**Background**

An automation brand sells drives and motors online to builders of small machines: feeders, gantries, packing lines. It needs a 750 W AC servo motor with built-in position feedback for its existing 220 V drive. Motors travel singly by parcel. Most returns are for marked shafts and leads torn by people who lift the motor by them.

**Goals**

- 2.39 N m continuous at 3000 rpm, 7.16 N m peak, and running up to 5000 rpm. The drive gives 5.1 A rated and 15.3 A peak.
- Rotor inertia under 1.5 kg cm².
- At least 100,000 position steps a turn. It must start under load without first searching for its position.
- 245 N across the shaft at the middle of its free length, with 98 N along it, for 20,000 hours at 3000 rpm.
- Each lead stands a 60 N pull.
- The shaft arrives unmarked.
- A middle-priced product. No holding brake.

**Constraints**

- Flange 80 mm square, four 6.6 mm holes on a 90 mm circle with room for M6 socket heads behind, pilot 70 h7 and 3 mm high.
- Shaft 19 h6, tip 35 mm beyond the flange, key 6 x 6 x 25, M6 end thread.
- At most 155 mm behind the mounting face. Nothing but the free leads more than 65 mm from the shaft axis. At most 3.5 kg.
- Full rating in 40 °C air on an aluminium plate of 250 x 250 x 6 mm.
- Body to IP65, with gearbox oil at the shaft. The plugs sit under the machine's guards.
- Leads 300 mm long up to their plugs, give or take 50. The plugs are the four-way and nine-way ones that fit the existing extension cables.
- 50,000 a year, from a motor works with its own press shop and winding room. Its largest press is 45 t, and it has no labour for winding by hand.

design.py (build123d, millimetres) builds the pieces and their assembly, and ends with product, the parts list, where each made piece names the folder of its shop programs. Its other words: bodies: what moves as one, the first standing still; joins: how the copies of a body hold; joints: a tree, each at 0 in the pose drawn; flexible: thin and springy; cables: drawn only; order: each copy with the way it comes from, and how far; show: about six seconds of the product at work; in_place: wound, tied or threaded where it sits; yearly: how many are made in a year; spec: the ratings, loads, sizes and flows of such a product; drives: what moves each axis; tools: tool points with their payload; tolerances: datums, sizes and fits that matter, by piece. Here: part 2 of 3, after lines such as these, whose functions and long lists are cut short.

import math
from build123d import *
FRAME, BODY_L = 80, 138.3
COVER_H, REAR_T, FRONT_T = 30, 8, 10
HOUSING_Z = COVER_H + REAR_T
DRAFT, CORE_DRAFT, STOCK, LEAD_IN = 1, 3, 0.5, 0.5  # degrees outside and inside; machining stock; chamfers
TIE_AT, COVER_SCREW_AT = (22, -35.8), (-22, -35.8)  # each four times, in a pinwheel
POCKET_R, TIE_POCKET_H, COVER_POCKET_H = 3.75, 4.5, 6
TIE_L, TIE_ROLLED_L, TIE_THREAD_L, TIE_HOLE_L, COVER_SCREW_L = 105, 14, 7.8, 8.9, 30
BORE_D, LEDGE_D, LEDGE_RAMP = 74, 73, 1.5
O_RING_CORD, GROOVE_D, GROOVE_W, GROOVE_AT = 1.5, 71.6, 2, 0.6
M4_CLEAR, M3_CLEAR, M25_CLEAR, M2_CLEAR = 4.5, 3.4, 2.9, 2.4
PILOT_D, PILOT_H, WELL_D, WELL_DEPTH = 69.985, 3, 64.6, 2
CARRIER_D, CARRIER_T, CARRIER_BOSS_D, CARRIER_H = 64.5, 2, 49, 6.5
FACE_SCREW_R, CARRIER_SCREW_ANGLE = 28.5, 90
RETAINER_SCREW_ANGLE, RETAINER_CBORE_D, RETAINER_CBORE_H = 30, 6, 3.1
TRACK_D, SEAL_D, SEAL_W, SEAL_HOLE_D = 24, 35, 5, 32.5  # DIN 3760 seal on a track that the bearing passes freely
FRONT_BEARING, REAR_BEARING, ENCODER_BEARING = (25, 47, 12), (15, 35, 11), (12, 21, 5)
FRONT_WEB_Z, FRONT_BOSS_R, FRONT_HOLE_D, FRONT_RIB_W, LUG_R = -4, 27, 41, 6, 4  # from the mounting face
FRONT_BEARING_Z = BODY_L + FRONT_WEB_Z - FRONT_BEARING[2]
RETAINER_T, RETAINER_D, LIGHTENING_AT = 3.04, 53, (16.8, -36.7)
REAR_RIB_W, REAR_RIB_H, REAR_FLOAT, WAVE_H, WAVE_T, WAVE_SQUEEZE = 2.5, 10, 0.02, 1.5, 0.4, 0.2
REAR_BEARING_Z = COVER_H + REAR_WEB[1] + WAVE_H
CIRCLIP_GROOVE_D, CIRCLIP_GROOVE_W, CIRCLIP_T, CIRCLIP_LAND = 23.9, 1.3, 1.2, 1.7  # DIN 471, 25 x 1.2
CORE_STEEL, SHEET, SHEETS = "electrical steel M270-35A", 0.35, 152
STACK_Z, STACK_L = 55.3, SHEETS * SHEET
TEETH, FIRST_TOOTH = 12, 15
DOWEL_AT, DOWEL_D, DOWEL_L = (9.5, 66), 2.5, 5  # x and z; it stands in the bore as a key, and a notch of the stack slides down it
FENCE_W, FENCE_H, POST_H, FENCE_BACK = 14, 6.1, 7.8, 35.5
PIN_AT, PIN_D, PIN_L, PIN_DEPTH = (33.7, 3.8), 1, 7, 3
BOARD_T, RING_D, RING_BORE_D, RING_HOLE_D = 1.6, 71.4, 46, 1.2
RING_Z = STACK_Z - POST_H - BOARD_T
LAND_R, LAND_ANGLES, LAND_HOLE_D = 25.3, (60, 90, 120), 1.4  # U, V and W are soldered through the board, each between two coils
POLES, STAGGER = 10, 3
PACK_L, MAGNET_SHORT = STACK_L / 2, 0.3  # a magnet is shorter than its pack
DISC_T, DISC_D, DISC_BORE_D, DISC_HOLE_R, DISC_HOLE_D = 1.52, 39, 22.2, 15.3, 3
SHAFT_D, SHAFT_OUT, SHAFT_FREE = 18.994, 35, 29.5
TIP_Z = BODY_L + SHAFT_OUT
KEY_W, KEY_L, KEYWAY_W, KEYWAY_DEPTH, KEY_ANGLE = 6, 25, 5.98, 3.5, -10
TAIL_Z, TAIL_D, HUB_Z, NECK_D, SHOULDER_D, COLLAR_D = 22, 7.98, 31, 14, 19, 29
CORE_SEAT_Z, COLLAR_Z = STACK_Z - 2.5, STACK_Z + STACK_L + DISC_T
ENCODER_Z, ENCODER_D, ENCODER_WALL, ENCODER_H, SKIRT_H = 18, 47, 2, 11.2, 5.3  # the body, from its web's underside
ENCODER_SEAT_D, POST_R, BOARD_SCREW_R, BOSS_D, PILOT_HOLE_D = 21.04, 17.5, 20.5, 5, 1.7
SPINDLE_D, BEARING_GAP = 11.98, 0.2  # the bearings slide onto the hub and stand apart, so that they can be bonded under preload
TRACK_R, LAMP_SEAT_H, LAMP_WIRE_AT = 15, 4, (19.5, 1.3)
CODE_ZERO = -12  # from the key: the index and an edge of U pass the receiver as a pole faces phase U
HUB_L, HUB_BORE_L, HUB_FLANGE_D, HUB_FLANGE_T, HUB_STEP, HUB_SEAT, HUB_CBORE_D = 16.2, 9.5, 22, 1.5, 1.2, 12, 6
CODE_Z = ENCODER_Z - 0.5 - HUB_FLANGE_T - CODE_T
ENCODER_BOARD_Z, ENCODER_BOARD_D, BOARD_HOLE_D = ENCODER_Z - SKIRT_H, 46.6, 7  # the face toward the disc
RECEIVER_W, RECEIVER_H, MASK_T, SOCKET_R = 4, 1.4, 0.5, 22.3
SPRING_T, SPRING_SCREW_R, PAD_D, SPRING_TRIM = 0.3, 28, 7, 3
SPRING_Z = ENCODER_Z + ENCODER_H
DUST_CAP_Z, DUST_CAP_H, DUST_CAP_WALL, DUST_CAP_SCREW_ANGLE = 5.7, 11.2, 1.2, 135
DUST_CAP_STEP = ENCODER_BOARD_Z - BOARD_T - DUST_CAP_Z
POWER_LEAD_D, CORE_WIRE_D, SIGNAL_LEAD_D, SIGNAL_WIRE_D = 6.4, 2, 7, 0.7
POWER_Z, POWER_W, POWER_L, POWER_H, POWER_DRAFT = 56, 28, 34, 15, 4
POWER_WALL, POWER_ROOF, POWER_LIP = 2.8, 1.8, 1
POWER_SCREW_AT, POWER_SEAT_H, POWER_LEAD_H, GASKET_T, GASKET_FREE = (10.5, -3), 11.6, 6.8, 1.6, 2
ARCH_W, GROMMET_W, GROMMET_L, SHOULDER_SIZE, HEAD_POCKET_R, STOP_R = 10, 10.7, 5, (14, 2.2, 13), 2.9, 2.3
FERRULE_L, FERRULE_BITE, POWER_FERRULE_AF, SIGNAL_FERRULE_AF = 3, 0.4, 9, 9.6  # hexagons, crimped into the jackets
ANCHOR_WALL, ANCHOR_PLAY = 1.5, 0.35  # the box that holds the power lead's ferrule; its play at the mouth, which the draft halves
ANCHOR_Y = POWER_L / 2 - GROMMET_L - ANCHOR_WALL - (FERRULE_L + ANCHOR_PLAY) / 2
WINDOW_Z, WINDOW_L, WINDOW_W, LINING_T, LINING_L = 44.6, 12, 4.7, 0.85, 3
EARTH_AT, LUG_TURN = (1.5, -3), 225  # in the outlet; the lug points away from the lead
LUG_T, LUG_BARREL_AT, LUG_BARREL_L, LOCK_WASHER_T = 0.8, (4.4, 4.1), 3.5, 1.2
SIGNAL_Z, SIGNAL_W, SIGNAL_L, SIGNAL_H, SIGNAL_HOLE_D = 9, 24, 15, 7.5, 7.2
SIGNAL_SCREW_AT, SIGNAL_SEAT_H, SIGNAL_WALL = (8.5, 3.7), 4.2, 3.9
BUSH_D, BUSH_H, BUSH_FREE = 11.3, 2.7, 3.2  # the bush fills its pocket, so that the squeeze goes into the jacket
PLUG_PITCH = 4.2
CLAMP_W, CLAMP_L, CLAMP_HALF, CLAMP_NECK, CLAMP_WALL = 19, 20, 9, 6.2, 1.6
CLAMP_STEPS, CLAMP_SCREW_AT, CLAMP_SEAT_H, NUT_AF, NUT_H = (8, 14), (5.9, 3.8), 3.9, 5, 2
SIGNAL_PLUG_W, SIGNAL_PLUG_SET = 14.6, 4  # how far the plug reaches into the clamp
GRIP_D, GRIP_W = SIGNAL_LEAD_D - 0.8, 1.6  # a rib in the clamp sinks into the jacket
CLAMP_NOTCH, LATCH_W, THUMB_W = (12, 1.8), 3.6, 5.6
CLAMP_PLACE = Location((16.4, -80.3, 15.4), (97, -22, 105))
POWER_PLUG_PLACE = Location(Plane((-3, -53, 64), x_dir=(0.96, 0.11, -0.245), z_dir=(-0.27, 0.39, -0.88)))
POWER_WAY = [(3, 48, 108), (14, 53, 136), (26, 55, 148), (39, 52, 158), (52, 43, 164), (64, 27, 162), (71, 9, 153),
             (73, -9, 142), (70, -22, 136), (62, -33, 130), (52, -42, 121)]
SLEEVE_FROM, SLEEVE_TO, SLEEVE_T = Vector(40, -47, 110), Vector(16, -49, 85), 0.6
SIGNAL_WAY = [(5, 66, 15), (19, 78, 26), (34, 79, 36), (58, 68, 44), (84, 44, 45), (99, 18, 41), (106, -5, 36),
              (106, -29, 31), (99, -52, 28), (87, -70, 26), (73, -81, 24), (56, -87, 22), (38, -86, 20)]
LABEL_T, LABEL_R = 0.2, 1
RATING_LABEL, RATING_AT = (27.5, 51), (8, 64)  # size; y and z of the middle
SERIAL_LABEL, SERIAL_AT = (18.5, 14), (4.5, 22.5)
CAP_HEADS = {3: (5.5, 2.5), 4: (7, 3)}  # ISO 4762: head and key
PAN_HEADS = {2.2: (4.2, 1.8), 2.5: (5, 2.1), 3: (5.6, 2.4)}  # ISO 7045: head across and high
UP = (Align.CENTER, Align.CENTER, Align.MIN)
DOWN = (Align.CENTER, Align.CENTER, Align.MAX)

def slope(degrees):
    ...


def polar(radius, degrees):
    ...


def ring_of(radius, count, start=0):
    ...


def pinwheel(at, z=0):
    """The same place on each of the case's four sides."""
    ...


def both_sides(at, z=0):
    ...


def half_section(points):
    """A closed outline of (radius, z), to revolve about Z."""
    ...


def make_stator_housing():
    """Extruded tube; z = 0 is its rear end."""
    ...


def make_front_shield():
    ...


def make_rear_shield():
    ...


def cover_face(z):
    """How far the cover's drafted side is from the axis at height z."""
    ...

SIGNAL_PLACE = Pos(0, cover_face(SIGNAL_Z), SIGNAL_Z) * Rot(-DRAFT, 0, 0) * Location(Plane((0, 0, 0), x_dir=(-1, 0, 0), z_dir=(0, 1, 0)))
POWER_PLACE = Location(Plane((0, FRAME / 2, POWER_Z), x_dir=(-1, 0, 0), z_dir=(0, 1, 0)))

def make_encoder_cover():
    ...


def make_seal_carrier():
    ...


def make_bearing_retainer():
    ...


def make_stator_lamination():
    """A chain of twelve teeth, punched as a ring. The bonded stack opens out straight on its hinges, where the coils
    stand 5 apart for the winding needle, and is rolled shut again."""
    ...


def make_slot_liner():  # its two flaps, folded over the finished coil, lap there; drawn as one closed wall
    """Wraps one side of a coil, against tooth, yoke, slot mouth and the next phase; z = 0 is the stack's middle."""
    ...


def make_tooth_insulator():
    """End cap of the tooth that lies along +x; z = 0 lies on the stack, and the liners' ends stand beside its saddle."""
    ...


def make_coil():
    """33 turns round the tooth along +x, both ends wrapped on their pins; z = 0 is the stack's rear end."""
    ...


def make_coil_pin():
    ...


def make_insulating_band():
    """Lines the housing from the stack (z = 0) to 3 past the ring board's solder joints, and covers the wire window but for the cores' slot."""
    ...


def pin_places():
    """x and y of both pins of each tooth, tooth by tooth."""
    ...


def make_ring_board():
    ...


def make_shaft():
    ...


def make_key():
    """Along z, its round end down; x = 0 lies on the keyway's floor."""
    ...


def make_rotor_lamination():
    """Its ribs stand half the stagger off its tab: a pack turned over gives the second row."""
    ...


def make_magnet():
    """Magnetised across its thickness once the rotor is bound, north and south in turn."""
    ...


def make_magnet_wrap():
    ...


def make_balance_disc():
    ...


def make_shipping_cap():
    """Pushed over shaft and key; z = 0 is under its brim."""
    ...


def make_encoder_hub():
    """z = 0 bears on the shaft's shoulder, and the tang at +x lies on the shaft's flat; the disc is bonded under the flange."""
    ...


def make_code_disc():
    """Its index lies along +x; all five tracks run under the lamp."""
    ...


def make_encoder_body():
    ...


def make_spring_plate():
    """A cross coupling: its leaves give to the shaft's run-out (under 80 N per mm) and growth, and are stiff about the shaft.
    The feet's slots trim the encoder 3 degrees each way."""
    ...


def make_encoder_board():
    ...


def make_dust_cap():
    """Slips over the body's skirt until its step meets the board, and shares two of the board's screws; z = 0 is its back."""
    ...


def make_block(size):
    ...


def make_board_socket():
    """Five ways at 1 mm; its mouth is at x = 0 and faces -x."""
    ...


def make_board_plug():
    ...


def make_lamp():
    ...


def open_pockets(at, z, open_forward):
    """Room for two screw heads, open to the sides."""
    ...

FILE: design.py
def grommet_outline(width):
    """The arch in the power outlet's front wall."""
    with BuildSketch(Plane.XZ.offset(-POWER_L / 2)) as arch:
        with Locations((0, POWER_LEAD_H)):
            Circle(width / 2)
        Polygon((-width / 2 - 0.2, 0), (width / 2 + 0.2, 0), (width / 2, POWER_LEAD_H), (-width / 2, POWER_LEAD_H), align=None)
    return arch.sketch


def outlet_floor(inset):
    """The power outlet's plan, so far inside its foot."""
    with BuildSketch() as floor:
        RectangleRounded(POWER_W - 2 * inset, POWER_L - 2 * inset, max(3 - inset, 1.2))
    return floor.sketch


def outlet_bosses():
    with BuildSketch() as bosses:
        with Locations(*both_sides((POWER_SCREW_AT[0] + 2, POWER_SCREW_AT[1]))):
            SlotCenterToCenter(4, 2 * (HEAD_POCKET_R + 0.9))
    return bosses.sketch


def make_power_outlet():
    """z = 0 is the housing's side, and the lead leaves along +y. Its lip stands on the housing all round the gasket,
    and a box under its roof holds the lead's ferrule against pull, push and twist."""
    depth, pocket = POWER_H - POWER_ROOF - GASKET_T, (POWER_FERRULE_AF + ANCHOR_PLAY, FERRULE_L + ANCHOR_PLAY)
    with BuildPart() as anchor:
        with BuildSketch(Plane((0, ANCHOR_Y, GASKET_T + depth))):
            RectangleRounded(pocket[0] + 2 * ANCHOR_WALL + 0.4, pocket[1] + 2 * ANCHOR_WALL + 0.4, 1)
        extrude(amount=-depth, taper=DRAFT)
        with BuildSketch(Plane((0, ANCHOR_Y, GASKET_T))):
            Rectangle(*pocket)
        extrude(amount=depth, taper=DRAFT, mode=Mode.SUBTRACT)
        with BuildSketch(Plane.XZ.offset(-ANCHOR_Y)):  # the lead's way through it
            r = POWER_LEAD_D / 2 + 0.1
            with Locations((0, POWER_LEAD_H)):
                Circle(r)
            Polygon((-r - 0.2, 0), (r + 0.2, 0), (r, POWER_LEAD_H), (-r, POWER_LEAD_H), align=None)
        extrude(amount=pocket[1] + ANCHOR_WALL, both=True, mode=Mode.SUBTRACT)
    with BuildPart() as room:
        with BuildSketch(Plane.XY.offset(GASKET_T)):
            add(outlet_floor(POWER_WALL))
            add(outlet_bosses(), mode=Mode.SUBTRACT)
        extrude(amount=depth, taper=DRAFT)
        extrude(outlet_floor(POWER_LIP), GASKET_T)
    with BuildPart() as outlet:
        extrude(outlet_floor(0), POWER_H, taper=POWER_DRAFT)
        fillet(outlet.faces().sort_by(Axis.Z)[-1].edges(), 1)
        add(room.part, mode=Mode.SUBTRACT)
        extrude(open_pockets(POWER_SCREW_AT, POWER_SEAT_H, False), POWER_H, taper=-DRAFT, mode=Mode.SUBTRACT)
        extrude(grommet_outline(ARCH_W), 4, mode=Mode.SUBTRACT)
        add(anchor.part)
        with Locations(*both_sides(POWER_SCREW_AT)):
            Cylinder(STOP_R, GASKET_T, align=UP)  # carries the screw's clamp past the gasket
            Cone(M25_CLEAR / 2, M25_CLEAR / 2 + POWER_SEAT_H * slope(DRAFT), POWER_SEAT_H, align=UP, mode=Mode.SUBTRACT)
    return outlet.part


def make_outlet_seal():
    """Gasket, grommet and the wire window's lining in one; the gasket is squeezed a fifth."""
    window = (0, WINDOW_Z - POWER_Z)
    with BuildPart() as seal:
        with BuildSketch(mode=Mode.PRIVATE) as opening:
            add(outlet_floor(POWER_WALL + 0.3))
            add(outlet_bosses(), mode=Mode.SUBTRACT)
            with Locations((0, window[1] - 2)):
                Rectangle(POWER_W, WINDOW_W + 4.8, mode=Mode.SUBTRACT)
        with BuildSketch():
            add(outlet_floor(POWER_LIP + 0.1))
            add(opening.sketch, mode=Mode.SUBTRACT)
            with Locations(*both_sides(POWER_SCREW_AT)):
                Circle(STOP_R + 0.05, mode=Mode.SUBTRACT)
        extrude(amount=GASKET_FREE)
        with BuildSketch(Plane.XY.offset(-LINING_L)):
            with Locations(window):
                SlotOverall(WINDOW_L, WINDOW_W)
        extrude(amount=LINING_L)
        with BuildSketch():
            with Locations(window):
                SlotOverall(WINDOW_L - 2 * LINING_T, WINDOW_W - 2 * LINING_T)
        extrude(amount=LINING_L, both=True, mode=Mode.SUBTRACT)
        extrude(grommet_outline(GROMMET_W), GROMMET_L)
        with Locations((0, POWER_L / 2 - GROMMET_L)):  # this shoulder bears on the outlet's front wall
            Box(*SHOULDER_SIZE, align=(Align.CENTER, Align.MIN, Align.MIN))
        with Locations(Pos(0, POWER_L / 2, POWER_LEAD_H) * Rot(90, 0, 0)):
            Cylinder(POWER_LEAD_D / 2, GROMMET_L, align=UP, mode=Mode.SUBTRACT)
    return seal.part


def make_encoder_outlet():
    """z = 0 is the cover's side. The lead's ferrule lies in its hexagon and presses the bush onto cover and jacket."""
    with BuildPart() as outlet:
        with BuildSketch():
            RectangleRounded(SIGNAL_W, SIGNAL_L, 3)
        extrude(amount=SIGNAL_H, taper=2 * DRAFT)
        fillet(outlet.faces().sort_by(Axis.Z)[-1].edges(), 2)
        extrude(open_pockets(SIGNAL_SCREW_AT, SIGNAL_SEAT_H, True), SIGNAL_H, taper=-DRAFT, mode=Mode.SUBTRACT)
        revolve(half_section([(0, 0), (BUSH_D / 2 + 0.3, 0), (BUSH_D / 2, 0.3), (BUSH_D / 2, BUSH_H), (SIGNAL_HOLE_D / 2, BUSH_H), (SIGNAL_HOLE_D / 2 + 0.1, SIGNAL_H - 0.6),
                              (SIGNAL_HOLE_D / 2 + 0.7, SIGNAL_H), (0, SIGNAL_H)]), Axis.Z, mode=Mode.SUBTRACT)
        with BuildSketch(Plane.XY.offset(BUSH_H)):
            RegularPolygon(SIGNAL_FERRULE_AF / 2 + 0.06, 6, major_radius=False)
        extrude(amount=FERRULE_L, taper=DRAFT / 2, mode=Mode.SUBTRACT)
        with BuildSketch():  # cored out beside the bush
            with Locations(*both_sides((SIGNAL_SCREW_AT[0] + 0.1, -3))):
                RectangleRounded(3.6, 5.6, 1)
        extrude(amount=SIGNAL_H - 2, taper=2 * DRAFT, mode=Mode.SUBTRACT)
        with Locations(*both_sides(SIGNAL_SCREW_AT)):
            Hole(M25_CLEAR / 2)
    return outlet.part


def make_lead_bush():
    with BuildPart() as bush:
        Cylinder(BUSH_D / 2, BUSH_FREE, align=UP)
        Hole(SIGNAL_LEAD_D / 2)
    return bush.part


def make_ferrule(lead_d, across_flats):
    """As crimped, about z = 0."""
    with BuildPart() as ferrule:
        with BuildSketch():
            RegularPolygon(across_flats / 2, 6, major_radius=False)
            Circle((lead_d - FERRULE_BITE) / 2, mode=Mode.SUBTRACT)
        extrude(amount=FERRULE_L / 2, both=True)
    return ferrule.part


def make_earth_lug():
    """Its neck is bent up, so that the barrel clears the gasket."""
    y, z = LUG_BARREL_AT
    under = z - CORE_WIRE_D / 2 - 0.7
    with BuildPart() as lug:
        Cylinder(2.9, LUG_T, align=UP)
        with BuildSketch(Plane.YZ):
            Polygon((0, 0), (3.5, 0), (y + 0.1, under - 0.2), (y + 2, under - 0.2), (y + 2, under + 0.6), (y - 0.5, under + 0.6), (3, LUG_T), (0, LUG_T), align=None)
        extrude(amount=1.2, both=True)
        with Locations(Pos(0, y, z) * Rot(-90, 0, 0)):
            Cylinder(z - under, LUG_BARREL_L, align=UP)
            Cylinder(CORE_WIRE_D / 2, LUG_BARREL_L, align=UP, mode=Mode.SUBTRACT)
        Cylinder(3.2 / 2, LUG_T, align=UP, mode=Mode.SUBTRACT)
    return lug.part


def make_plug(ways, width, body_l, nose_l):
    """Latching plug with ways x ways crimped contacts; z = 0 is its back, and the latch stands at +y."""
    with BuildPart() as plug:
        Box(width, width, body_l, align=UP)
        Box(width + 1.6, width + 1.6, 1.2, align=UP)
        with BuildSketch(Plane.XY.offset(body_l)):
            with GridLocations(PLUG_PITCH, PLUG_PITCH, ways, ways):
                RectangleRounded(3.7, 3.7, 0.5)
        extrude(amount=nose_l)
        with BuildSketch(Plane.YZ):
            side, top = width / 2, body_l + nose_l - 3
            Polygon((side, body_l - 3), (side + 2, body_l - 3), (side + 2, body_l - 8), (side + 3.6, body_l - 8), (side + 3.6, body_l - 6.5),
                    (side + 3, body_l - 6.5), (side + 3, top - 1), (side + 2, top), (side + 0.3, top - 2), (side + 0.3, top - 3), (side + 1.8, top - 3),
                    (side + 1.8, body_l - 1.6), (side, body_l - 1.6), align=None)
        extrude(amount=LATCH_W / 2, both=True)
        with Locations((0, side + 2, body_l - 8)):  # the latch's thumb pad, and the ribs that guard it
            Box(THUMB_W, 1.6, 1.5, align=(Align.CENTER, Align.MIN, Align.MIN))
        with Locations(*both_sides((THUMB_W / 2, side), body_l - 6)):
            Box(0.8, 1.6, 5, align=(Align.CENTER, Align.MIN, Align.MIN))
        with GridLocations(PLUG_PITCH, PLUG_PITCH, ways, ways):
            Cylinder(1.4, 4, align=UP, mode=Mode.SUBTRACT)
            with Locations((0, 0, body_l + nose_l)):
                Cylinder(1.1, nose_l - 2, align=DOWN, mode=Mode.SUBTRACT)
    return plug.part


def plug_window():
    plug = SIGNAL_PLUG_W / 2
    with BuildSketch(Plane.XZ.offset(-CLAMP_L)) as window:
        Polygon((-plug - 0.2, 0), (plug + 0.2, 0), (plug + 0.05, plug + 0.05), (-plug - 0.05, plug + 0.05), align=None)
    return window.sketch


def make_plug_clamp():
    """One of two like halves; z = 0 is where they meet, and the lead comes in at y = 0."""
    low, high = CLAMP_STEPS
    x, y = CLAMP_SCREW_AT
    wall, plug = CLAMP_WALL, SIGNAL_PLUG_W / 2
    with BuildPart() as half:
        with BuildSketch():
            Rectangle(CLAMP_W, CLAMP_L, align=(Align.CENTER, Align.MIN))
        extrude(amount=CLAMP_HALF + 0.4, taper=DRAFT)
        with BuildSketch(Plane.YZ):
            Polygon((0, CLAMP_NECK), (low, CLAMP_NECK), (high, CLAMP_HALF + 0.4), (0, CLAMP_HALF + 0.4), align=None)
        extrude(amount=CLAMP_W, both=True, mode=Mode.SUBTRACT)
        with BuildPart(mode=Mode.SUBTRACT):  # room for the cores and for the plug's rear flange
            with BuildSketch():
                with Locations((0, low - 0.5)):
                    Rectangle(2 * plug + 2, CLAMP_L - SIGNAL_PLUG_SET + 1.3 - low + 0.5, align=(Align.CENTER, Align.MIN))
            extrude(amount=plug + 0.9, taper=DRAFT / 2)
            with BuildSketch(Plane.YZ):
                Polygon((0, CLAMP_NECK - wall), (low + 0.4, CLAMP_NECK - wall), (high + 1.1, plug + 0.9), (0, plug + 0.9), align=None)
            extrude(amount=CLAMP_W, both=True, mode=Mode.SUBTRACT)
        extrude(plug_window(), SIGNAL_PLUG_SET, mode=Mode.SUBTRACT)
        with Locations((0, CLAMP_L)):
            Box(CLAMP_NOTCH[0], 2 * CLAMP_NOTCH[1], 2 * CLAMP_HALF, align=UP, mode=Mode.SUBTRACT)
        with BuildSketch():  # saddle with its rib
            r = SIGNAL_LEAD_D / 2
            Polygon((0, 0), (r, 0), (r, y - GRIP_W), (GRIP_D / 2, y - GRIP_W / 2), (GRIP_D / 2, y + GRIP_W / 2), (r, y + GRIP_W), (r, low), (0, low), align=None)
        revolve(axis=Axis.Y, mode=Mode.SUBTRACT)
        with Locations(*both_sides(CLAMP_SCREW_AT)):
            Hole(M25_CLEAR / 2)
        with Locations((-x, y, CLAMP_SEAT_H)):
            Cylinder(PAN_HEADS[2.5][0] / 2 + 0.1, CLAMP_NECK, align=UP, mode=Mode.SUBTRACT)
        with BuildSketch(Plane.XY.offset(CLAMP_SEAT_H)):
            with Locations((x, y)):
                RegularPolygon(NUT_AF / 2 + 0.02, 6, major_radius=False, rotation=30)
        extrude(amount=CLAMP_NECK, mode=Mode.SUBTRACT)
    return half.part


def make_sleeve():
    with BuildPart() as sleeve:
        Cylinder(POWER_LEAD_D / 2 + SLEEVE_T, (SLEEVE_TO - SLEEVE_FROM).length, align=UP)
        Hole(POWER_LEAD_D / 2)
    return sleeve.part


def make_label(size):
    with BuildPart() as label:
        with BuildSketch():
            RectangleRounded(*size, LABEL_R)
        extrude(amount=LABEL_T)
    return label.part


def make_rating_label():
    return make_label(RATING_LABEL)


def make_serial_label():
    return make_label(SERIAL_LABEL)


# ---------------------------------------------------------------- standard parts

def make_bearing_ring(size, outer):
    bore, outside, width = size
    split, edge = bore / 2 + 0.16 * (outside - bore), 0.3
    with BuildPart() as ring:
        Cylinder(outside / 2 if outer else split, width, align=UP)
        Hole(split + 0.2 if outer else bore / 2)
        chamfer(ring.edges().filter_by(GeomType.CIRCLE).group_by(SortBy.RADIUS)[-1 if outer else 0], edge)
        with Locations((0, 0, width / 2)):  # the row of balls, drawn as one bead in the outer ring
            Torus(split + 0.1, 0.05 * (outside - bore) - 0.02 * outer, mode=Mode.ADD if outer else Mode.SUBTRACT)
    return ring.part


def make_cap_screw(d, length):
    head, key = CAP_HEADS[d]
    with BuildPart() as screw:
        Cylinder(head / 2, d, align=UP)
        chamfer(screw.edges().sort_by(Axis.Z)[-1], d / 10)
        Cylinder(d / 2, length, align=DOWN)
        chamfer(screw.edges().sort_by(Axis.Z)[0], d * 0.12)
        with BuildSketch(Plane.XY.offset(d)):
            RegularPolygon(key / 2, 6, major_radius=False)
        extrude(amount=-0.55 * d, mode=Mode.SUBTRACT)
    return screw.part


def make_tie_bolt():  # M4 with an ISO 4762 head, longer than any that is sold
    return make_cap_screw(4, TIE_L)


def make_pan_screw(d, length):
    head, high = PAN_HEADS[d]
    with BuildPart() as screw:
        Cylinder(head / 2, high, align=UP)
        fillet(screw.edges().sort_by(Axis.Z)[-1], high / 2)
        Cylinder(d / 2, length, align=DOWN)
        chamfer(screw.edges().sort_by(Axis.Z)[0], d * 0.12)
        with Locations((0, 0, high)):
            Box(d, d / 4, 0.6 * high, align=DOWN, mode=Mode.SUBTRACT)
            Box(d / 4, d, 0.6 * high, align=DOWN, mode=Mode.SUBTRACT)
    return screw.part


def make_nut():
    with BuildPart() as nut:
        with BuildSketch():
            RegularPolygon(NUT_AF / 2, 6, major_radius=False, rotation=30)
            Circle(2.5 / 2, mode=Mode.SUBTRACT)
        extrude(amount=NUT_H)
    return nut.part


def make_lock_washer():  # a spring washer of 0.7 on a plain one of 0.5, drawn as one ring
    with BuildPart() as washer:
        Cylinder(6 / 2, LOCK_WASHER_T, align=UP)
        Hole(3.2 / 2)
    return washer.part


def make_dowel():
    with BuildPart() as dowel:
        Cylinder(DOWEL_D / 2, DOWEL_L, align=UP)
        chamfer(dowel.edges().filter_by(GeomType.CIRCLE), 0.2)
    return dowel.part


def make_o_ring():
    with BuildPart() as ring:
        Torus((GROOVE_D + BORE_D) / 4, O_RING_CORD / 2)
    return ring.part


def make_lip_seal():
    """z = 0 is its closed back; its open side and the steep flank of its lip face the shaft's end."""
    lip, rim, web = TRACK_D / 2 - 0.15, SEAL_D / 2 + 0.1, 1.2
    with BuildPart() as seal:
        revolve(half_section([(rim, SEAL_W), (rim, 0), (lip + 1.1, 0), (lip + 0.9, 1.8), (lip, SEAL_W - 1.4), (lip + 1, SEAL_W - 0.5),
                              (lip + 2.2, SEAL_W - 0.8), (lip + 2.2, web), (rim - 1.3, web), (rim - 1.3, SEAL_W)]), Axis.Z)
    return seal.part


def make_wave_washer():  # 2.5 high when free, and 47 N in its gap of 1.5; drawn only a little higher than the gap
    rise = WAVE_H + WAVE_SQUEEZE - WAVE_T
    with BuildPart() as washer:
        edges = [Edge.make_spline([Vector(*polar(r, angle), rise * (1 - math.cos(math.radians(3 * angle))) / 2) for angle in range(0, 360, 10)], periodic=True)
                 for r in (REAR_BEARING[1] / 2 - 3.2, REAR_BEARING[1] / 2 - 0.4)]
        extrude(Face.make_surface_from_curves(*edges), WAVE_T, dir=(0, 0, 1))
    return washer.part


def make_circlip():
    with BuildPart() as clip:
        with BuildSketch():
            with Locations((-0.6, 0)):
                Circle(CIRCLIP_GROOVE_D / 2 + 2)
            with Locations((CIRCLIP_GROOVE_D / 2 + 1.8, 0)):
                RectangleRounded(4.4, 9, 1.8)
            Circle(CIRCLIP_GROOVE_D / 2, mode=Mode.SUBTRACT)
            with Locations((CIRCLIP_GROOVE_D / 2, 0)):
                Rectangle(10, 1.4, mode=Mode.SUBTRACT)
            with Locations(*[(CIRCLIP_GROOVE_D / 2 + 1.9, side * 2.6) for side in (-1, 1)]):
                Circle(1, mode=Mode.SUBTRACT)
        extrude(amount=CIRCLIP_T)
    return clip.part


# ---------------------------------------------------------------- assembly

FLIP = Rot(180, 0, 0)
ROTOR = Rot(0, 0, KEY_ANGLE)
TOOTH_TURNS = [Rot(0, 0, FIRST_TOOTH + 360 * k / TEETH) for k in range(TEETH)]
FACE_Z = BODY_L - WELL_DEPTH
GROOVE_MID = GROOVE_AT + GROOVE_W / 2
POWER_Y, GROMMET_Z = FRAME / 2 + POWER_LEAD_H, POWER_Z + POWER_L / 2 - GROMMET_L
LUG_PLACE = POWER_PLACE * Pos(*EARTH_AT) * Rot(0, 0, LUG_TURN)
MAGNET_PLACES = [ROTOR * Pos(0, 0, STACK_Z + PACK_L) * way * Rot(0, 0, STAGGER / 2 + 360 * k / POLES) * Pos(0, 0, MAGNET_SHORT)
                 for way in (Pos(), FLIP) for k in range(POLES)]
SOCKET_PLACE = Pos(-SOCKET_R, 0, ENCODER_BOARD_Z - BOARD_T) * FLIP
SIGNAL_PLUG_PLACE = CLAMP_PLACE * Pos(0, CLAMP_L - SIGNAL_PLUG_SET, 0) * Rot(-90, 0, 0) * Rot(0, 0, 180)
CLAMP_HALVES = [CLAMP_PLACE, CLAMP_PLACE * Rot(0, 180, 0)]

if __name__ == "__main__":
    stator_sheet, rotor_sheet, magnet, balance_disc = make_stator_lamination(), make_rotor_lamination(), make_magnet(), make_balance_disc()
    liner, insulator, coil, coil_pin = make_slot_liner(), make_tooth_insulator(), make_coil(), make_coil_pin()
    o_ring, clamp, nut = make_o_ring(), make_plug_clamp(), make_nut()
    tie_bolt, cover_screw, retainer_screw = make_tie_bolt(), make_cap_screw(4, COVER_SCREW_L), make_cap_screw(3, 14)
    carrier_screw, spring_screw, tapping_screw = make_pan_screw(3, 8), make_pan_screw(3, 6), make_pan_screw(2.2, 6.5)
    power_screw, signal_screw, clamp_screw = make_pan_screw(2.5, 16), make_pan_screw(2.5, 8), make_pan_screw(2.5, 10)
    cap_screw = make_pan_screw(2.2, 8)
    small_outer, small_inner = make_bearing_ring(ENCODER_BEARING, True), make_bearing_ring(ENCODER_BEARING, False)
    assembly = Compound(children=[
        Pos(0, 0, HOUSING_Z) * make_stator_housing(),  # Stator housing-1
        Pos(0, 0, BODY_L) * make_front_shield(),  # Front shield-1
        Pos(0, 0, COVER_H) * make_rear_shield(),  # Rear shield-1
        Pos(0, 0, 0) * make_encoder_cover(),  # Encoder cover-1
        Pos(0, 0, FACE_Z) * make_seal_carrier(),  # Seal carrier-1
        Pos(0, 0, FACE_Z) * make_lip_seal(),  # Lip seal-1
        *[Pos(x, y, FACE_Z + CARRIER_T) * carrier_screw for x, y in ring_of(FACE_SCREW_R, 3, CARRIER_SCREW_ANGLE)],  # Carrier screw
        *[Pos(0, 0, z) * o_ring for z in (BODY_L - FRONT_T - GROOVE_MID, HOUSING_Z + GROOVE_MID, COVER_H - GROOVE_MID)],  # O-ring
        *[place * FLIP * tie_bolt for place in pinwheel(TIE_AT, COVER_H)],  # Tie bolt
        *[place * FLIP * cover_screw for place in pinwheel(COVER_SCREW_AT, COVER_POCKET_H)],  # Cover screw
        Pos(0, 0, FRONT_BEARING_Z) * make_bearing_ring(FRONT_BEARING, True),  # Front bearing outer ring-1
        Pos(0, 0, FRONT_BEARING_Z) * make_bearing_ring(FRONT_BEARING, False),  # Front bearing inner ring-1
        Pos(0, 0, FRONT_BEARING_Z - RETAINER_T) * make_bearing_retainer(),  # Bearing retainer-1
        *[Pos(x, y, FACE_Z - RETAINER_CBORE_H) * retainer_screw for x, y in ring_of(FACE_SCREW_R, 3, RETAINER_SCREW_ANGLE)],  # Retainer screw
        Pos(0, 0, BODY_L + FRONT_WEB_Z) * make_circlip(),  # Circlip-1
        Pos(0, 0, REAR_BEARING_Z) * make_bearing_ring(REAR_BEARING, True),  # Rear bearing outer ring-1
        Pos(0, 0, REAR_BEARING_Z) * make_bearing_ring(REAR_BEARING, False),  # Rear bearing inner ring-1
        Pos(0, 0, REAR_BEARING_Z - WAVE_H - WAVE_SQUEEZE / 2) * make_wave_washer(),  # Wave washer-1
        *[Pos(0, 0, STACK_Z + k * SHEET) * stator_sheet for k in range(SHEETS)],  # Stator lamination
        *[turn * Pos(0, 0, STACK_Z + STACK_L / 2) * side * liner for side in (Pos(), FLIP) for turn in TOOTH_TURNS],  # Slot liner
        *[turn * end * insulator for end in (Pos(0, 0, STACK_Z) * FLIP, Pos(0, 0, STACK_Z + STACK_L)) for turn in TOOTH_TURNS],  # Tooth insulator
        *[turn * Pos(0, 0, STACK_Z) * coil for turn in TOOTH_TURNS],  # Coil
        *[Pos(x, y, STACK_Z - FENCE_H + PIN_DEPTH - PIN_L) * coil_pin for x, y in pin_places()],  # Coil pin
        Pos(0, 0, RING_Z) * make_ring_board(),  # Ring board-1
        Pos(0, 0, STACK_Z) * make_insulating_band(),  # Insulating band-1
        Pos(DOWEL_AT[0], FRAME / 2 - DOWEL_L, DOWEL_AT[1]) * Rot(-90, 0, 0) * make_dowel(),  # Stator dowel-1
        ROTOR * Pos(0, 0, TAIL_Z) * make_shaft(),  # Shaft-1
        ROTOR * Pos(SHAFT_D / 2 - KEYWAY_DEPTH, 0, TIP_Z) * make_key(),  # Key-1
        *[ROTOR * Pos(0, 0, STACK_Z + PACK_L) * way * Pos(0, 0, k * SHEET) * rotor_sheet for way in (Pos(), FLIP) for k in range(SHEETS // 2)],  # Rotor lamination
        *[place * magnet for place in MAGNET_PLACES],  # Magnet
        Pos(0, 0, STACK_Z) * make_magnet_wrap(),  # Magnet wrap-1
        *[ROTOR * Pos(0, 0, z) * balance_disc for z in (COLLAR_Z - DISC_T, STACK_Z - DISC_T)],  # Balance disc
        ROTOR * Pos(0, 0, TIP_Z - SHAFT_FREE) * make_shipping_cap(),  # Shipping cap-1
        ROTOR * Pos(0, 0, HUB_Z) * make_encoder_hub(),  # Encoder hub-1
        Pos(0, 0, HUB_Z - HUB_SEAT) * FLIP * make_cap_screw(3, 10),  # Hub screw-1
        ROTOR * Pos(0, 0, CODE_Z) * Rot(0, 0, CODE_ZERO) * make_code_disc(),  # Code disc-1
        *[Pos(0, 0, ENCODER_Z + k * (ENCODER_BEARING[2] + BEARING_GAP)) * small_outer for k in range(2)],  # Encoder bearing outer ring
        *[Pos(0, 0, ENCODER_Z + k * (ENCODER_BEARING[2] + BEARING_GAP)) * small_inner for k in range(2)],  # Encoder bearing inner ring
        Pos(0, 0, ENCODER_Z) * make_encoder_body(),  # Encoder body-1
        Pos(TRACK_R, 0, ENCODER_Z + LAMP_SEAT_H + 1) * FLIP * make_lamp(),  # Encoder lamp-1
        Pos(0, 0, ENCODER_BOARD_Z) * FLIP * make_encoder_board(),  # Encoder board-1
        Pos(TRACK_R, 0, ENCODER_BOARD_Z) * make_block((RECEIVER_W, RECEIVER_W, RECEIVER_H)),  # Photo receiver-1
        Pos(TRACK_R, 0, ENCODER_BOARD_Z + RECEIVER_H) * make_block((RECEIVER_W, RECEIVER_W, MASK_T)),  # Encoder mask-1
        SOCKET_PLACE * make_board_socket(),  # Board socket-1
        SOCKET_PLACE * make_board_plug(),  # Board plug-1
        *[Pos(x, y, ENCODER_BOARD_Z - BOARD_T) * FLIP * tapping_screw for x, y in ring_of(BOARD_SCREW_R, 2, DUST_CAP_SCREW_ANGLE - 90)],  # Encoder screw
        Pos(0, 0, SPRING_Z) * make_spring_plate(),  # Spring plate-1
        *[Pos(0, side * POST_R, SPRING_Z + SPRING_T) * tapping_screw for side in (-1, 1)],  # Encoder screw
        *[Pos(at) * FLIP * spring_screw for at in both_sides((SPRING_SCREW_R, 0), SPRING_Z)],  # Spring plate screw
        Pos(0, 0, DUST_CAP_Z) * make_dust_cap(),  # Dust cap-1
        *[Pos(x, y, DUST_CAP_Z + DUST_CAP_STEP - DUST_CAP_WALL) * FLIP * cap_screw for x, y in ring_of(BOARD_SCREW_R, 2, DUST_CAP_SCREW_ANGLE)],  # Dust cap screw
        POWER_PLACE * make_power_outlet(),  # Power outlet-1
        POWER_PLACE * make_outlet_seal(),  # Outlet seal-1
        *[POWER_PLACE * Pos(at) * power_screw for at in both_sides(POWER_SCREW_AT, POWER_SEAT_H)],  # Power outlet screw
        LUG_PLACE * make_earth_lug(),  # Earth lug-1
        LUG_PLACE * Pos(0, 0, LUG_T) * make_lock_washer(),  # Earth lock washer-1
        LUG_PLACE * Pos(0, 0, LUG_T + LOCK_WASHER_T) * make_pan_screw(3, 5),  # Earth screw-1
        Pos(0, POWER_Y, POWER_Z + ANCHOR_Y) * Rot(0, 0, 90) * make_ferrule(POWER_LEAD_D, POWER_FERRULE_AF),  # Power lead ferrule-1
        SIGNAL_PLACE * Pos(0, 0, BUSH_H + FERRULE_L / 2) * make_ferrule(SIGNAL_LEAD_D, SIGNAL_FERRULE_AF),  # Encoder lead ferrule-1
        SIGNAL_PLACE * make_encoder_outlet(),  # Encoder outlet-1

        SIGNAL_PLACE * Pos(0, 0, (BUSH_H - BUSH_FREE) / 2) * make_lead_bush(),  # Lead bush-1
        *[SIGNAL_PLACE * Pos(at) * signal_screw for at in both_sides(SIGNAL_SCREW_AT, SIGNAL_SEAT_H)],  # Encoder outlet screw
        Location(Plane(SLEEVE_FROM, z_dir=SLEEVE_TO - SLEEVE_FROM)) * make_sleeve(),  # Heat-shrink sleeve-1
        POWER_PLUG_PLACE * Rot(0, 0, 90) * make_plug(2, 9.6, 10.6, 9),  # Power plug-1
        SIGNAL_PLUG_PLACE * make_plug(3, SIGNAL_PLUG_W, 11.8 + SIGNAL_PLUG_SET, 10.2),  # Encoder plug-1
        *[place * clamp for place in CLAMP_HALVES],  # Plug clamp
        *[place * Pos(-CLAMP_SCREW_AT[0], CLAMP_SCREW_AT[1], CLAMP_SEAT_H) * clamp_screw for place in CLAMP_HALVES],  # Clamp screw
        *[place * Pos(*CLAMP_SCREW_AT, CLAMP_SEAT_H) * nut for place in CLAMP_HALVES],  # Clamp nut
        Location(Plane.YZ.offset(FRAME / 2)) * Pos(*RATING_AT) * make_rating_label(),  # Rating label-1
        Pos(cover_face(SERIAL_AT[1]), *SERIAL_AT) * Rot(0, DRAFT, 0) * Location(Plane.YZ) * make_serial_label(),  # Serial label-1
    ])


# ---------------------------------------------------------------- product

def copies(name, first, last=None):
    """Name-1 to Name-first, or Name-first to Name-last."""
    return [f"{name}-{k}" for k in (range(first, last + 1) if last else range(1, first + 1))]


def made(folder, material, finish):
    return {"folder": folder, "material": material, "finish": finish}


def tapped(d, pitch, start, end):
    return {"male": False, "d": d, "pitch": pitch, "from": list(start), "to": list(end)}


def put(names, way=None, travel=None):
    step = {"put": [names] if isinstance(names, str) else names}
    return {**step, "from": list(way), "travel": travel} if way else step


def stacked(name, first, last, way):
    """Sheet on sheet, in the fixture in which they are baked."""
    sheets = copies(name, first, last)
    return [put(sheets[0]), *[put(sheet, way, 2) for sheet in sheets[1:]]]


def seen(place, point):
    return (place * Pos(point)).position


def heading(place, way):
    return seen(place, way) - place.position


def cable(d, finish, start, start_way, between, end, end_way):
    """A cable on the fixed body, from start through the points between to end."""
    points = [Vector(p) for p in (start, *between, end)]
    ways = [Vector(start_way), *[(b - a).normalized() + (c - b).normalized() for a, b, c in zip(points, points[1:], points[2:])], Vector(end_way)]
    return {"d": d, "finish": finish,
            "through": [["frame", [round(v, 2) for v in p], [round(v, 3) for v in w.normalized()]] for p, w in zip(points, ways)]}


ABOVE, BELOW, BEHIND, RIGHT = (0, 0, 1), (0, 0, -1), (0, 1, 0), (1, 0, 0)
SIGNAL_OUT, CLAMP_OUT, CLAMP_ALONG = heading(SIGNAL_PLACE, ABOVE), heading(CLAMP_PLACE, ABOVE), heading(CLAMP_PLACE, BEHIND)
JACKET_Z, SIGNAL_JACKET_H = POWER_Z + ANCHOR_Y - FERRULE_L / 2 - ANCHOR_WALL - 0.5, -SIGNAL_WALL  # where the jackets end
SLEEVE_WAY = (SLEEVE_TO - SLEEVE_FROM).normalized()
PHASES = ["red plastic", "white plastic", "black plastic"]
LAMP_Z = ENCODER_Z + LAMP_SEAT_H + 1


def phase_core(k):
    """From under its hole in the ring board, into which its stripped end is bent, through the window into the power lead."""
    side, land = 1 - k, Vector(*polar(LAND_R, LAND_ANGLES[k]), RING_Z - CORE_WIRE_D / 2)
    x, z, bend = side * (CORE_WIRE_D + 0.1), WINDOW_Z - 0.2, 3 * CORE_WIRE_D + 0.7
    inside = [(side * 5.2, 26.6, z - 0.4), (side * 2.5, 31.5, z - 0.2)] if side else [(0, 30, z)]
    turn = [(x, FRAME / 2 + out, z + bend + up) for out, up in (polar(bend, angle) for angle in (-90, -60, -30, 0))]
    return cable(CORE_WIRE_D, PHASES[k], land, Vector(inside[0]) - land, [*inside, (x, 35, z), (x, 38, z), *turn, (x, turn[-1][1], turn[-1][2] + 3)],
                 (side * 1.5, POWER_Y - (0 if side else 1.5), JACKET_Z), ABOVE)


def earth_core():
    """From the lug in a loop under the outlet's roof: 20 of slack, so that it is the last core to go taut."""
    loop = [seen(POWER_PLACE, point) for point in ((9, -11.2, 6.3), (8.2, -12.7, 9.7), (4.6, -12.7, 12), (-1.2, -9.3, 11), (-2, -1, 9.5))]
    y, z = LUG_BARREL_AT
    return cable(CORE_WIRE_D, "green plastic", seen(LUG_PLACE, (0, y + 1, z)), heading(LUG_PLACE, BEHIND),
                 [seen(LUG_PLACE, (0, y + LUG_BARREL_L, z)), *loop], (0, POWER_Y + 1.5, JACKET_Z), ABOVE)


def plug_core(finish, x, y):
    """From the sleeve into one way of the power plug."""
    spread = heading(POWER_PLUG_PLACE, (x, y, 0))
    fanned = Vector(4, -52.5, 75) + heading(POWER_PLUG_PLACE * Rot(0, 0, -25), (x, y, 0)) * 2
    return cable(CORE_WIRE_D + 0.3, finish, SLEEVE_TO - SLEEVE_WAY * 2 + spread * 1.3, SLEEVE_WAY, [fanned],
                 seen(POWER_PLUG_PLACE, (x * PLUG_PITCH / 2, y * PLUG_PITCH / 2, 3)), heading(POWER_PLUG_PLACE, ABOVE))


def signal_core(way, finish):
    """From the board's plug three quarters of a turn round the encoder into its lead: 140 long, so that the cover lies aside for plugging."""
    start = seen(SOCKET_PLACE, (-1.5, -way, 1.45))
    turn = [*[(30, angle) for angle in range(195, 406, 30)], (28.5, 62), (28, 76)]
    loop = [(*polar(radius + 0.8 * way, angle), start.Z) for radius, angle in turn]
    return cable(SIGNAL_WIRE_D, finish, start, (-1, 0, 0), loop, seen(SIGNAL_PLACE, (-way, 0, SIGNAL_JACKET_H)), SIGNAL_OUT)


def clamp_core(way, finish, x, y):
    """From the jacket's end in the clamp into one way of the encoder plug."""
    return cable(SIGNAL_WIRE_D, finish, seen(CLAMP_PLACE, (-x * 1.5, CLAMP_STEPS[0] - 0.5, y * 1.5)), CLAMP_ALONG, [],
                 seen(SIGNAL_PLUG_PLACE, (x * PLUG_PITCH, y * PLUG_PITCH, 3)), CLAMP_ALONG)


def lamp_wire(side, finish):
    x, y = LAMP_WIRE_AT
    return cable(0.6, finish, (TRACK_R + 0.25, side * y, LAMP_Z + 3), RIGHT, [(x - 1.2, side * y, LAMP_Z + 1.8), (x, side * y, LAMP_Z - 1.5)],
                 (x, side * y, ENCODER_BOARD_Z), BELOW)


SIGNALS = [(-2, "red plastic", -1, -1), (-1, "black plastic", 0, -1), (0, "blue plastic", -1, 1), (1, "white plastic", -1, 0), (2, "grey plastic", 1, -1)]
STATOR_SHEETS, ROTOR_SHEETS = copies("Stator lamination", SHEETS), copies("Rotor lamination", SHEETS)
HALF = SHEETS // 2
ROTOR_PACKS = [ROTOR_SHEETS[:HALF], ROTOR_SHEETS[HALF:]]
LOCKED = [("Hub screw", 1, "Shaft-1"), ("Tie bolt", 4, "Front shield-1"), ("Cover screw", 4, "Rear shield-1"), ("Retainer screw", 3, "Bearing retainer-1"),
          ("Carrier screw", 3, "Front shield-1"), ("Spring plate screw", 2, "Rear shield-1"), ("Power outlet screw", 2, "Stator housing-1"),
          ("Encoder outlet screw", 2, "Encoder cover-1")]

product = {
    "name": "AC servo motor 750 W, 80 mm flange",
    "yearly": 50000,
    "pieces": {
        "Stator housing": made("stator_housing", "aluminium 6063-T6", "black paint"),
        "Front shield": made("front_shield", "aluminium A380", "aluminium"),
        "Rear shield": made("rear_shield", "aluminium A380", "black paint"),
        "Encoder cover": made("encoder_cover", "aluminium A380", "black paint"),
        "Seal carrier": made("seal_carrier", "aluminium A380", "black paint"),
        "Tie bolt": {**made("tie_bolt", "bolt steel 23MnB4", "blackened steel"),
                     "threads": [{"male": True, "d": 4, "pitch": 0.7, "from": [0, 0, -TIE_L], "to": [0, 0, TIE_ROLLED_L - TIE_L]}]},
        "Bearing retainer": made("bearing_retainer", "steel DC01", "zinc steel"),
        "Stator lamination": made("stator_lamination", CORE_STEEL, "steel"),
        "Tooth insulator": made("tooth_insulator", "PBT-GF30 V0", "#e6dcc0 plastic"),
        "Ring board": made("ring_board", "FR4", "green plastic"),
        "Shaft": made("shaft", "steel C45", "steel"),
        "Rotor lamination": made("rotor_lamination", CORE_STEEL, "steel"),
        "Balance disc": made("balance_disc", "brass C260", "brass"),
        "Shipping cap": made("shipping_cap", "LDPE", "#0a8fc8 plastic"),
        "Encoder hub": made("encoder_hub", "stainless steel 303", "stainless steel"),
        "Encoder body": made("encoder_body", "PPS-GF40", "black plastic"),
        "Spring plate": made("spring_plate", "stainless spring steel 301", "stainless steel"),
        "Encoder board": made("encoder_board", "FR4", "green plastic"),
        "Dust cap": made("dust_cap", "PC V0", "black plastic"),
        "Power outlet": made("power_outlet", "PBT-GF30 V0", "black plastic"),
        "Outlet seal": made("outlet_seal", "rubber NBR", "black rubber"),
        "Encoder outlet": made("encoder_outlet", "PBT-GF30 V0", "black plastic"),
        "Plug clamp": made("plug_clamp", "PA6", "black plastic"),
        "Rating label": made("rating_label", "PET", "#c4c4c4 plastic"),
        "Serial label": made("serial_label", "PET", "#c4c4c4 plastic"),
        "Coil": {"bought": "enamelled copper magnet wire 0.95 mm, class 180, 4.7 m for 33 turns", "material": "copper", "finish": "copper", "grams": 30},
        "Coil pin": {"bought": "tinned brass terminal pin 1 x 7", "material": "brass C260", "finish": "tin"},
        "Slot liner": {"bought": "aramid paper slot liner 0.2 mm", "material": "card", "finish": "#f0e8d0 plastic", "grams": 0.3},
        "Insulating band": {"bought": "self-adhesive aramid paper tape 13 x 0.2", "material": "card", "finish": "#f0e8d0 plastic", "grams": 0.5},
        "Magnet": {"bought": "sintered NdFeB arc magnet N42SH, nickel plated", "material": "steel", "finish": "nickel", "grams": 5.6},
        "Magnet wrap": {"bought": "resin-impregnated glass banding tape 0.2 mm", "material": "glass", "finish": "#d8cf9c plastic", "grams": 3},
        "Stator dowel": {"bought": f"ISO2338 {DOWEL_D}x{DOWEL_L}"},
        "Key": {"bought": "parallel key DIN 6885 6 x 6 x 25, one round end", "material": "steel C45", "finish": "steel"},
        "Front bearing outer ring": {"bought": "BEARING 6005"},
        "Front bearing inner ring": {"bought": "BEARING 6005"},
        "Rear bearing outer ring": {"bought": "BEARING 6202"},
        "Rear bearing inner ring": {"bought": "BEARING 6202"},
        "Encoder bearing outer ring": {"bought": "BEARING 6801"},
        "Encoder bearing inner ring": {"bought": "BEARING 6801"},
        "Circlip": {"bought": "circlip DIN 471 25 x 1.2", "material": "spring steel", "finish": "blackened steel", "flexible": True},
        "Wave washer": {"bought": "bearing preload wave washer 28.6 x 34.2 x 0.4, free height 2.5", "material": "spring steel", "finish": "blackened steel", "flexible": True},
        "Lip seal": {"bought": "rotary shaft lip seal 24 x 35 x 5 NBR", "material": "rubber NBR", "finish": "black rubber", "grams": 4},
        "O-ring": {"bought": "ORING 71x1.5", "material": "rubber NBR", "finish": "black rubber"},  # drawn stretched into its groove; squeezed a fifth
        "Lead bush": {"bought": "cable sealing bush 7 x 11.3 x 3.2 NBR", "material": "rubber NBR", "finish": "black rubber"},
        "Code disc": {"bought": "chrome-on-glass encoder code disc 34 x 12 x 1, 512 lines, index and ten-pole tracks", "material": "glass", "finish": "clear"},
        "Encoder mask": {"bought": "chrome-on-glass encoder reticle 4 x 4 x 0.5", "material": "glass", "finish": "clear"},
        "Photo receiver": {"bought": "encoder photodiode array chip with differential amplifiers, 3.3 V, 105 C, optical QFN-16", "material": "PC", "finish": "black plastic", "grams": 0.1},
        "Encoder lamp": {"bought": "LED 3"},  # infrared, 20 mA, a 105 C grade; it shines through the disc onto the receiver, and nowhere else
        "Board socket": {"bought": "Molex Pico-Clasp socket 202396-0507, 5 ways, 50 V 1 A, 105 C", "material": "PA6", "finish": "white plastic"},
        "Board plug": {"bought": "Molex Pico-Clasp plug with contacts, 5 ways, 50 V 1 A, 105 C", "material": "PA6", "finish": "white plastic"},
        "Power plug": {"bought": "Mini-Fit plug, 2 x 2 ways with contacts, 600 V 9 A", "material": "PA6", "finish": "black plastic", "grams": 3},
        "Encoder plug": {"bought": "Mini Universal MATE-N-LOK plug, 3 x 3 ways with contacts", "material": "PA6", "finish": "black plastic", "grams": 5},
        "Heat-shrink sleeve": {"bought": "polyolefin heat-shrink sleeve 9.5 mm, 125 C", "material": "TPE", "finish": "black rubber"},
        "Earth lug": {"bought": "crimp ring terminal M3, 0.75 mm2", "material": "copper", "finish": "tin"},
        "Earth lock washer": {"bought": "spring and plain washer pair for M3, JIS B 1188, 6 x 1.2", "material": "spring steel", "finish": "zinc steel"},
        "Power lead ferrule": {"bought": "hexagon crimp ferrule 6.4 x 9 x 3", "material": "copper", "finish": "tin"},
        "Encoder lead ferrule": {"bought": "hexagon crimp ferrule 7 x 9.6 x 3", "material": "copper", "finish": "tin"},
        "Cover screw": {"bought": f"ISO4762 M4x{COVER_SCREW_L}", "finish": "blackened steel"},
        "Retainer screw": {"bought": "ISO4762 M3x14"},
        "Hub screw": {"bought": "ISO4762 M3x10"},
        "Carrier screw": {"bought": "ISO7045 M3x8", "finish": "blackened steel"},
        "Spring plate screw": {"bought": "ISO7045 M3x6"},
        "Earth screw": {"bought": "ISO7045 M3x5"},
        "Power outlet screw": {"bought": "ISO7045 M2.5x16", "finish": "blackened steel"},
        "Encoder outlet screw": {"bought": "ISO7045 M2.5x8", "finish": "blackened steel"},
        "Encoder screw": {"bought": "TAPPING 2.2x6.5"},
        "Dust cap screw": {"bought": "TAPPING 2.2x8"},
        "Clamp screw": {"bought": "ISO7045 M2.5x10", "finish": "blackened steel"},
        "Clamp nut": {"bought": "ISO4032 M2.5", "finish": "blackened steel"},
    },
    "bodies": {
        "frame": ["Stator housing-1"],
        "rotor": ["Shaft-1", "Key-1", *ROTOR_SHEETS, *copies("Magnet", 2 * POLES), "Magnet wrap-1", *copies("Balance disc", 2), "Shipping cap-1",
                  "Front bearing inner ring-1", "Rear bearing inner ring-1", "Circlip-1", "Encoder hub-1", "Hub screw-1", "Code disc-1",
                  *copies("Encoder bearing inner ring", 2)],
    },
    "joints": [{"name": "shaft", "type": "hinge", "on": "frame", "moves": "rotor", "at": [0, 0, BODY_L], "axis": [0, 0, 1]}],
    # 0.55 N m per A cold and 0.5 with the magnets at 100 C, where 5.1 A gives 2.5 N m and 15.3 A gives 7.2; 0.45 ohm a phase
    # rated torque to 3000 rpm, top speed 5000 rpm at 165 V
    "drives": [{"joint": "shaft", "by": ["Stator lamination-1", "Magnet-11"], "rated": 2.39, "peak": 7.16, "speed": 30000, "brake": False}],
    "tools": [{"on": "Shaft-1", "at": [0, 0, TIP_Z], "payload_kg": 10}],  # the shaft's axial rating of 98 N
    "joins": [
        # the sheets are wetted with bonding epoxy as they are stacked, and baked in their fixture
        *[[a, b, "glue"] for a, b in zip(STATOR_SHEETS, STATOR_SHEETS[1:])],
        *[[sheet, "Stator housing-1", "press"] for sheet in STATOR_SHEETS],  # shrunk in with the housing at 180 C
        ["Stator dowel-1", "Stator housing-1", "press"], ["Insulating band-1", "Stator housing-1", "glue"],
        *[[f"Slot liner-{k + 1}", f"Coil-{k % TEETH + 1}", "glue"] for k in range(2 * TEETH)],  # the whole wound stator is varnished
        *[[f"Tooth insulator-{k + 1}", STATOR_SHEETS[-(k // TEETH)], "glue"] for k in range(2 * TEETH)],
        *[[f"Coil-{k % TEETH + 1}", f"Tooth insulator-{k + 1}", "tie"] for k in range(2 * TEETH)],
        *[[f"Coil pin-{k + 1}", other, how] for k in range(2 * TEETH)
          for other, how in ((f"Tooth insulator-{k // 2 + 1}", "glue"), (f"Coil-{k // 2 + 1}", "solder"), ("Ring board-1", "solder"))],
        *[[a, b, "glue"] for pack in ROTOR_PACKS for a, b in zip(pack, pack[1:])],
        *[[sheet, "Shaft-1", "press"] for sheet in ROTOR_SHEETS],
        # one bed of epoxy bonds each magnet's seat to the sheets of its pack, and its end to the balance disc;
        *[[f"Magnet-{k + 1}", f"Balance disc-{k // POLES + 1}", "glue"] for k in range(2 * POLES)],
        *[["Magnet wrap-1", magnet_copy, "glue"] for magnet_copy in copies("Magnet", 2 * POLES)],
        ["Balance disc-1", ROTOR_SHEETS[HALF - 1], "glue"], ["Balance disc-2", ROTOR_SHEETS[-1], "glue"],
        ["Key-1", "Shaft-1", "press"], ["Shipping cap-1", "Shaft-1", "press"], ["Circlip-1", "Shaft-1", "snap"],
        ["Front bearing inner ring-1", "Shaft-1", "press"], ["Rear bearing inner ring-1", "Shaft-1", "press"],
        ["Lip seal-1", "Seal carrier-1", "press"],
        # retaining compound holds the encoder's bearings, back to back with 10 N of preload
        *[[ring, "Encoder hub-1", "glue"] for ring in copies("Encoder bearing inner ring", 2)],
        *[[ring, "Encoder body-1", "glue"] for ring in copies("Encoder bearing outer ring", 2)],
        ["Code disc-1", "Encoder hub-1", "glue"], ["Encoder lamp-1", "Encoder body-1", "glue"], ["Encoder mask-1", "Photo receiver-1", "glue"],
        ["Photo receiver-1", "Encoder board-1", "solder"], ["Board socket-1", "Encoder board-1", "solder"],
        ["Board plug-1", "Board socket-1", "press"],  # held by its contacts and a friction ramp
        *[[screw, into, "glue"] for name, count, into in LOCKED for screw in copies(name, count)],
        ["Seal carrier-1", "Front shield-1", "glue"],  # flange sealant, which stays soft and can be parted
        ["Rating label-1", "Stator housing-1", "glue"], ["Serial label-1", "Encoder cover-1", "glue"],
    ],
    # Supply rails, all from the drive in its cabinet, which also has the fuses, the current limit, the thermal model and the stop circuit:
    #   U, V, W: 220 V three-phase, 5.1 A rated, 15.3 A peak; power plug 1 red, 2 white, 3 black, by 0.75 mm2 cores to the ring board and its twelve coils
    #   earth: power plug 4 green, to the lug on a masked, bare spot of the housing; the tie bolts and bare joint faces earth the rest
    #   5 V, under 0.1 A: encoder plug 7 and 8, to the encoder board, which makes 3.3 V for receiver, controller and line driver and feeds the lamp
    #   position: one RS-485 pair, encoder plug 1 and 4; shield on 9. There is no brake and no fan.
    "cables": [
        cable(POWER_LEAD_D, "black rubber", (0, POWER_Y, JACKET_Z), ABOVE, [(0, POWER_Y, GROMMET_Z + 6), (0, POWER_Y, GROMMET_Z + 14), *POWER_WAY,
                                                                            SLEEVE_FROM - SLEEVE_WAY * 2, SLEEVE_FROM + SLEEVE_WAY * 4],
              SLEEVE_TO - SLEEVE_WAY * 2, SLEEVE_WAY),
        *[phase_core(k) for k in range(3)],
        earth_core(),
        *[plug_core(finish, x, y) for finish, x, y in zip([*PHASES, "green plastic"], (-1, -1, 1, 1), (1, -1, 1, -1))],
        cable(SIGNAL_LEAD_D, "black rubber", seen(SIGNAL_PLACE, (0, 0, SIGNAL_JACKET_H)), SIGNAL_OUT,
              [seen(SIGNAL_PLACE, (0, 0, 3)), seen(SIGNAL_PLACE, (0, 0, SIGNAL_H + 1)), *SIGNAL_WAY, seen(CLAMP_PLACE, (0, -3, 0))],
              seen(CLAMP_PLACE, (0, CLAMP_STEPS[0] - 0.5, 0)), CLAMP_ALONG),
        *[signal_core(way, finish) for way, finish, _, _ in SIGNALS],
        *[clamp_core(*signal) for signal in SIGNALS],
        lamp_wire(-1, "black plastic"), lamp_wire(1, "red plastic"),
    ],
    "order": [
        {"group": "stator", "steps": [
            *stacked("Stator lamination", 1, SHEETS, ABOVE),
            # the stack is opened out straight, lined and wound; the liners are folded shut and the ring is closed for the board
            put(copies("Slot liner", TEETH), ABOVE, 65),
            put(copies("Slot liner", TEETH + 1, 2 * TEETH), ABOVE, 65),
            put(copies("Tooth insulator", TEETH), BELOW, 10),
            put(copies("Tooth insulator", TEETH + 1, 2 * TEETH), ABOVE, 10),
            put(copies("Coil pin", 2 * TEETH), BELOW, 10),
            {"put": copies("Coil", TEETH), "in_place": "wound"},
            put("Ring board-1", BELOW, 10)]},
        {"group": "front pack", "steps": stacked("Rotor lamination", 1, HALF, ABOVE)},
        {"group": "rear pack", "steps": stacked("Rotor lamination", HALF + 1, SHEETS, BELOW)},
        {"group": "front end", "steps": [
            put("Front shield-1"), put("O-ring-1", BELOW, 12),
            put(["Front bearing outer ring-1", "Front bearing inner ring-1"], BELOW, 20),
            put("Bearing retainer-1", BELOW, 10), put(copies("Retainer screw", 3), ABOVE, 25)]},
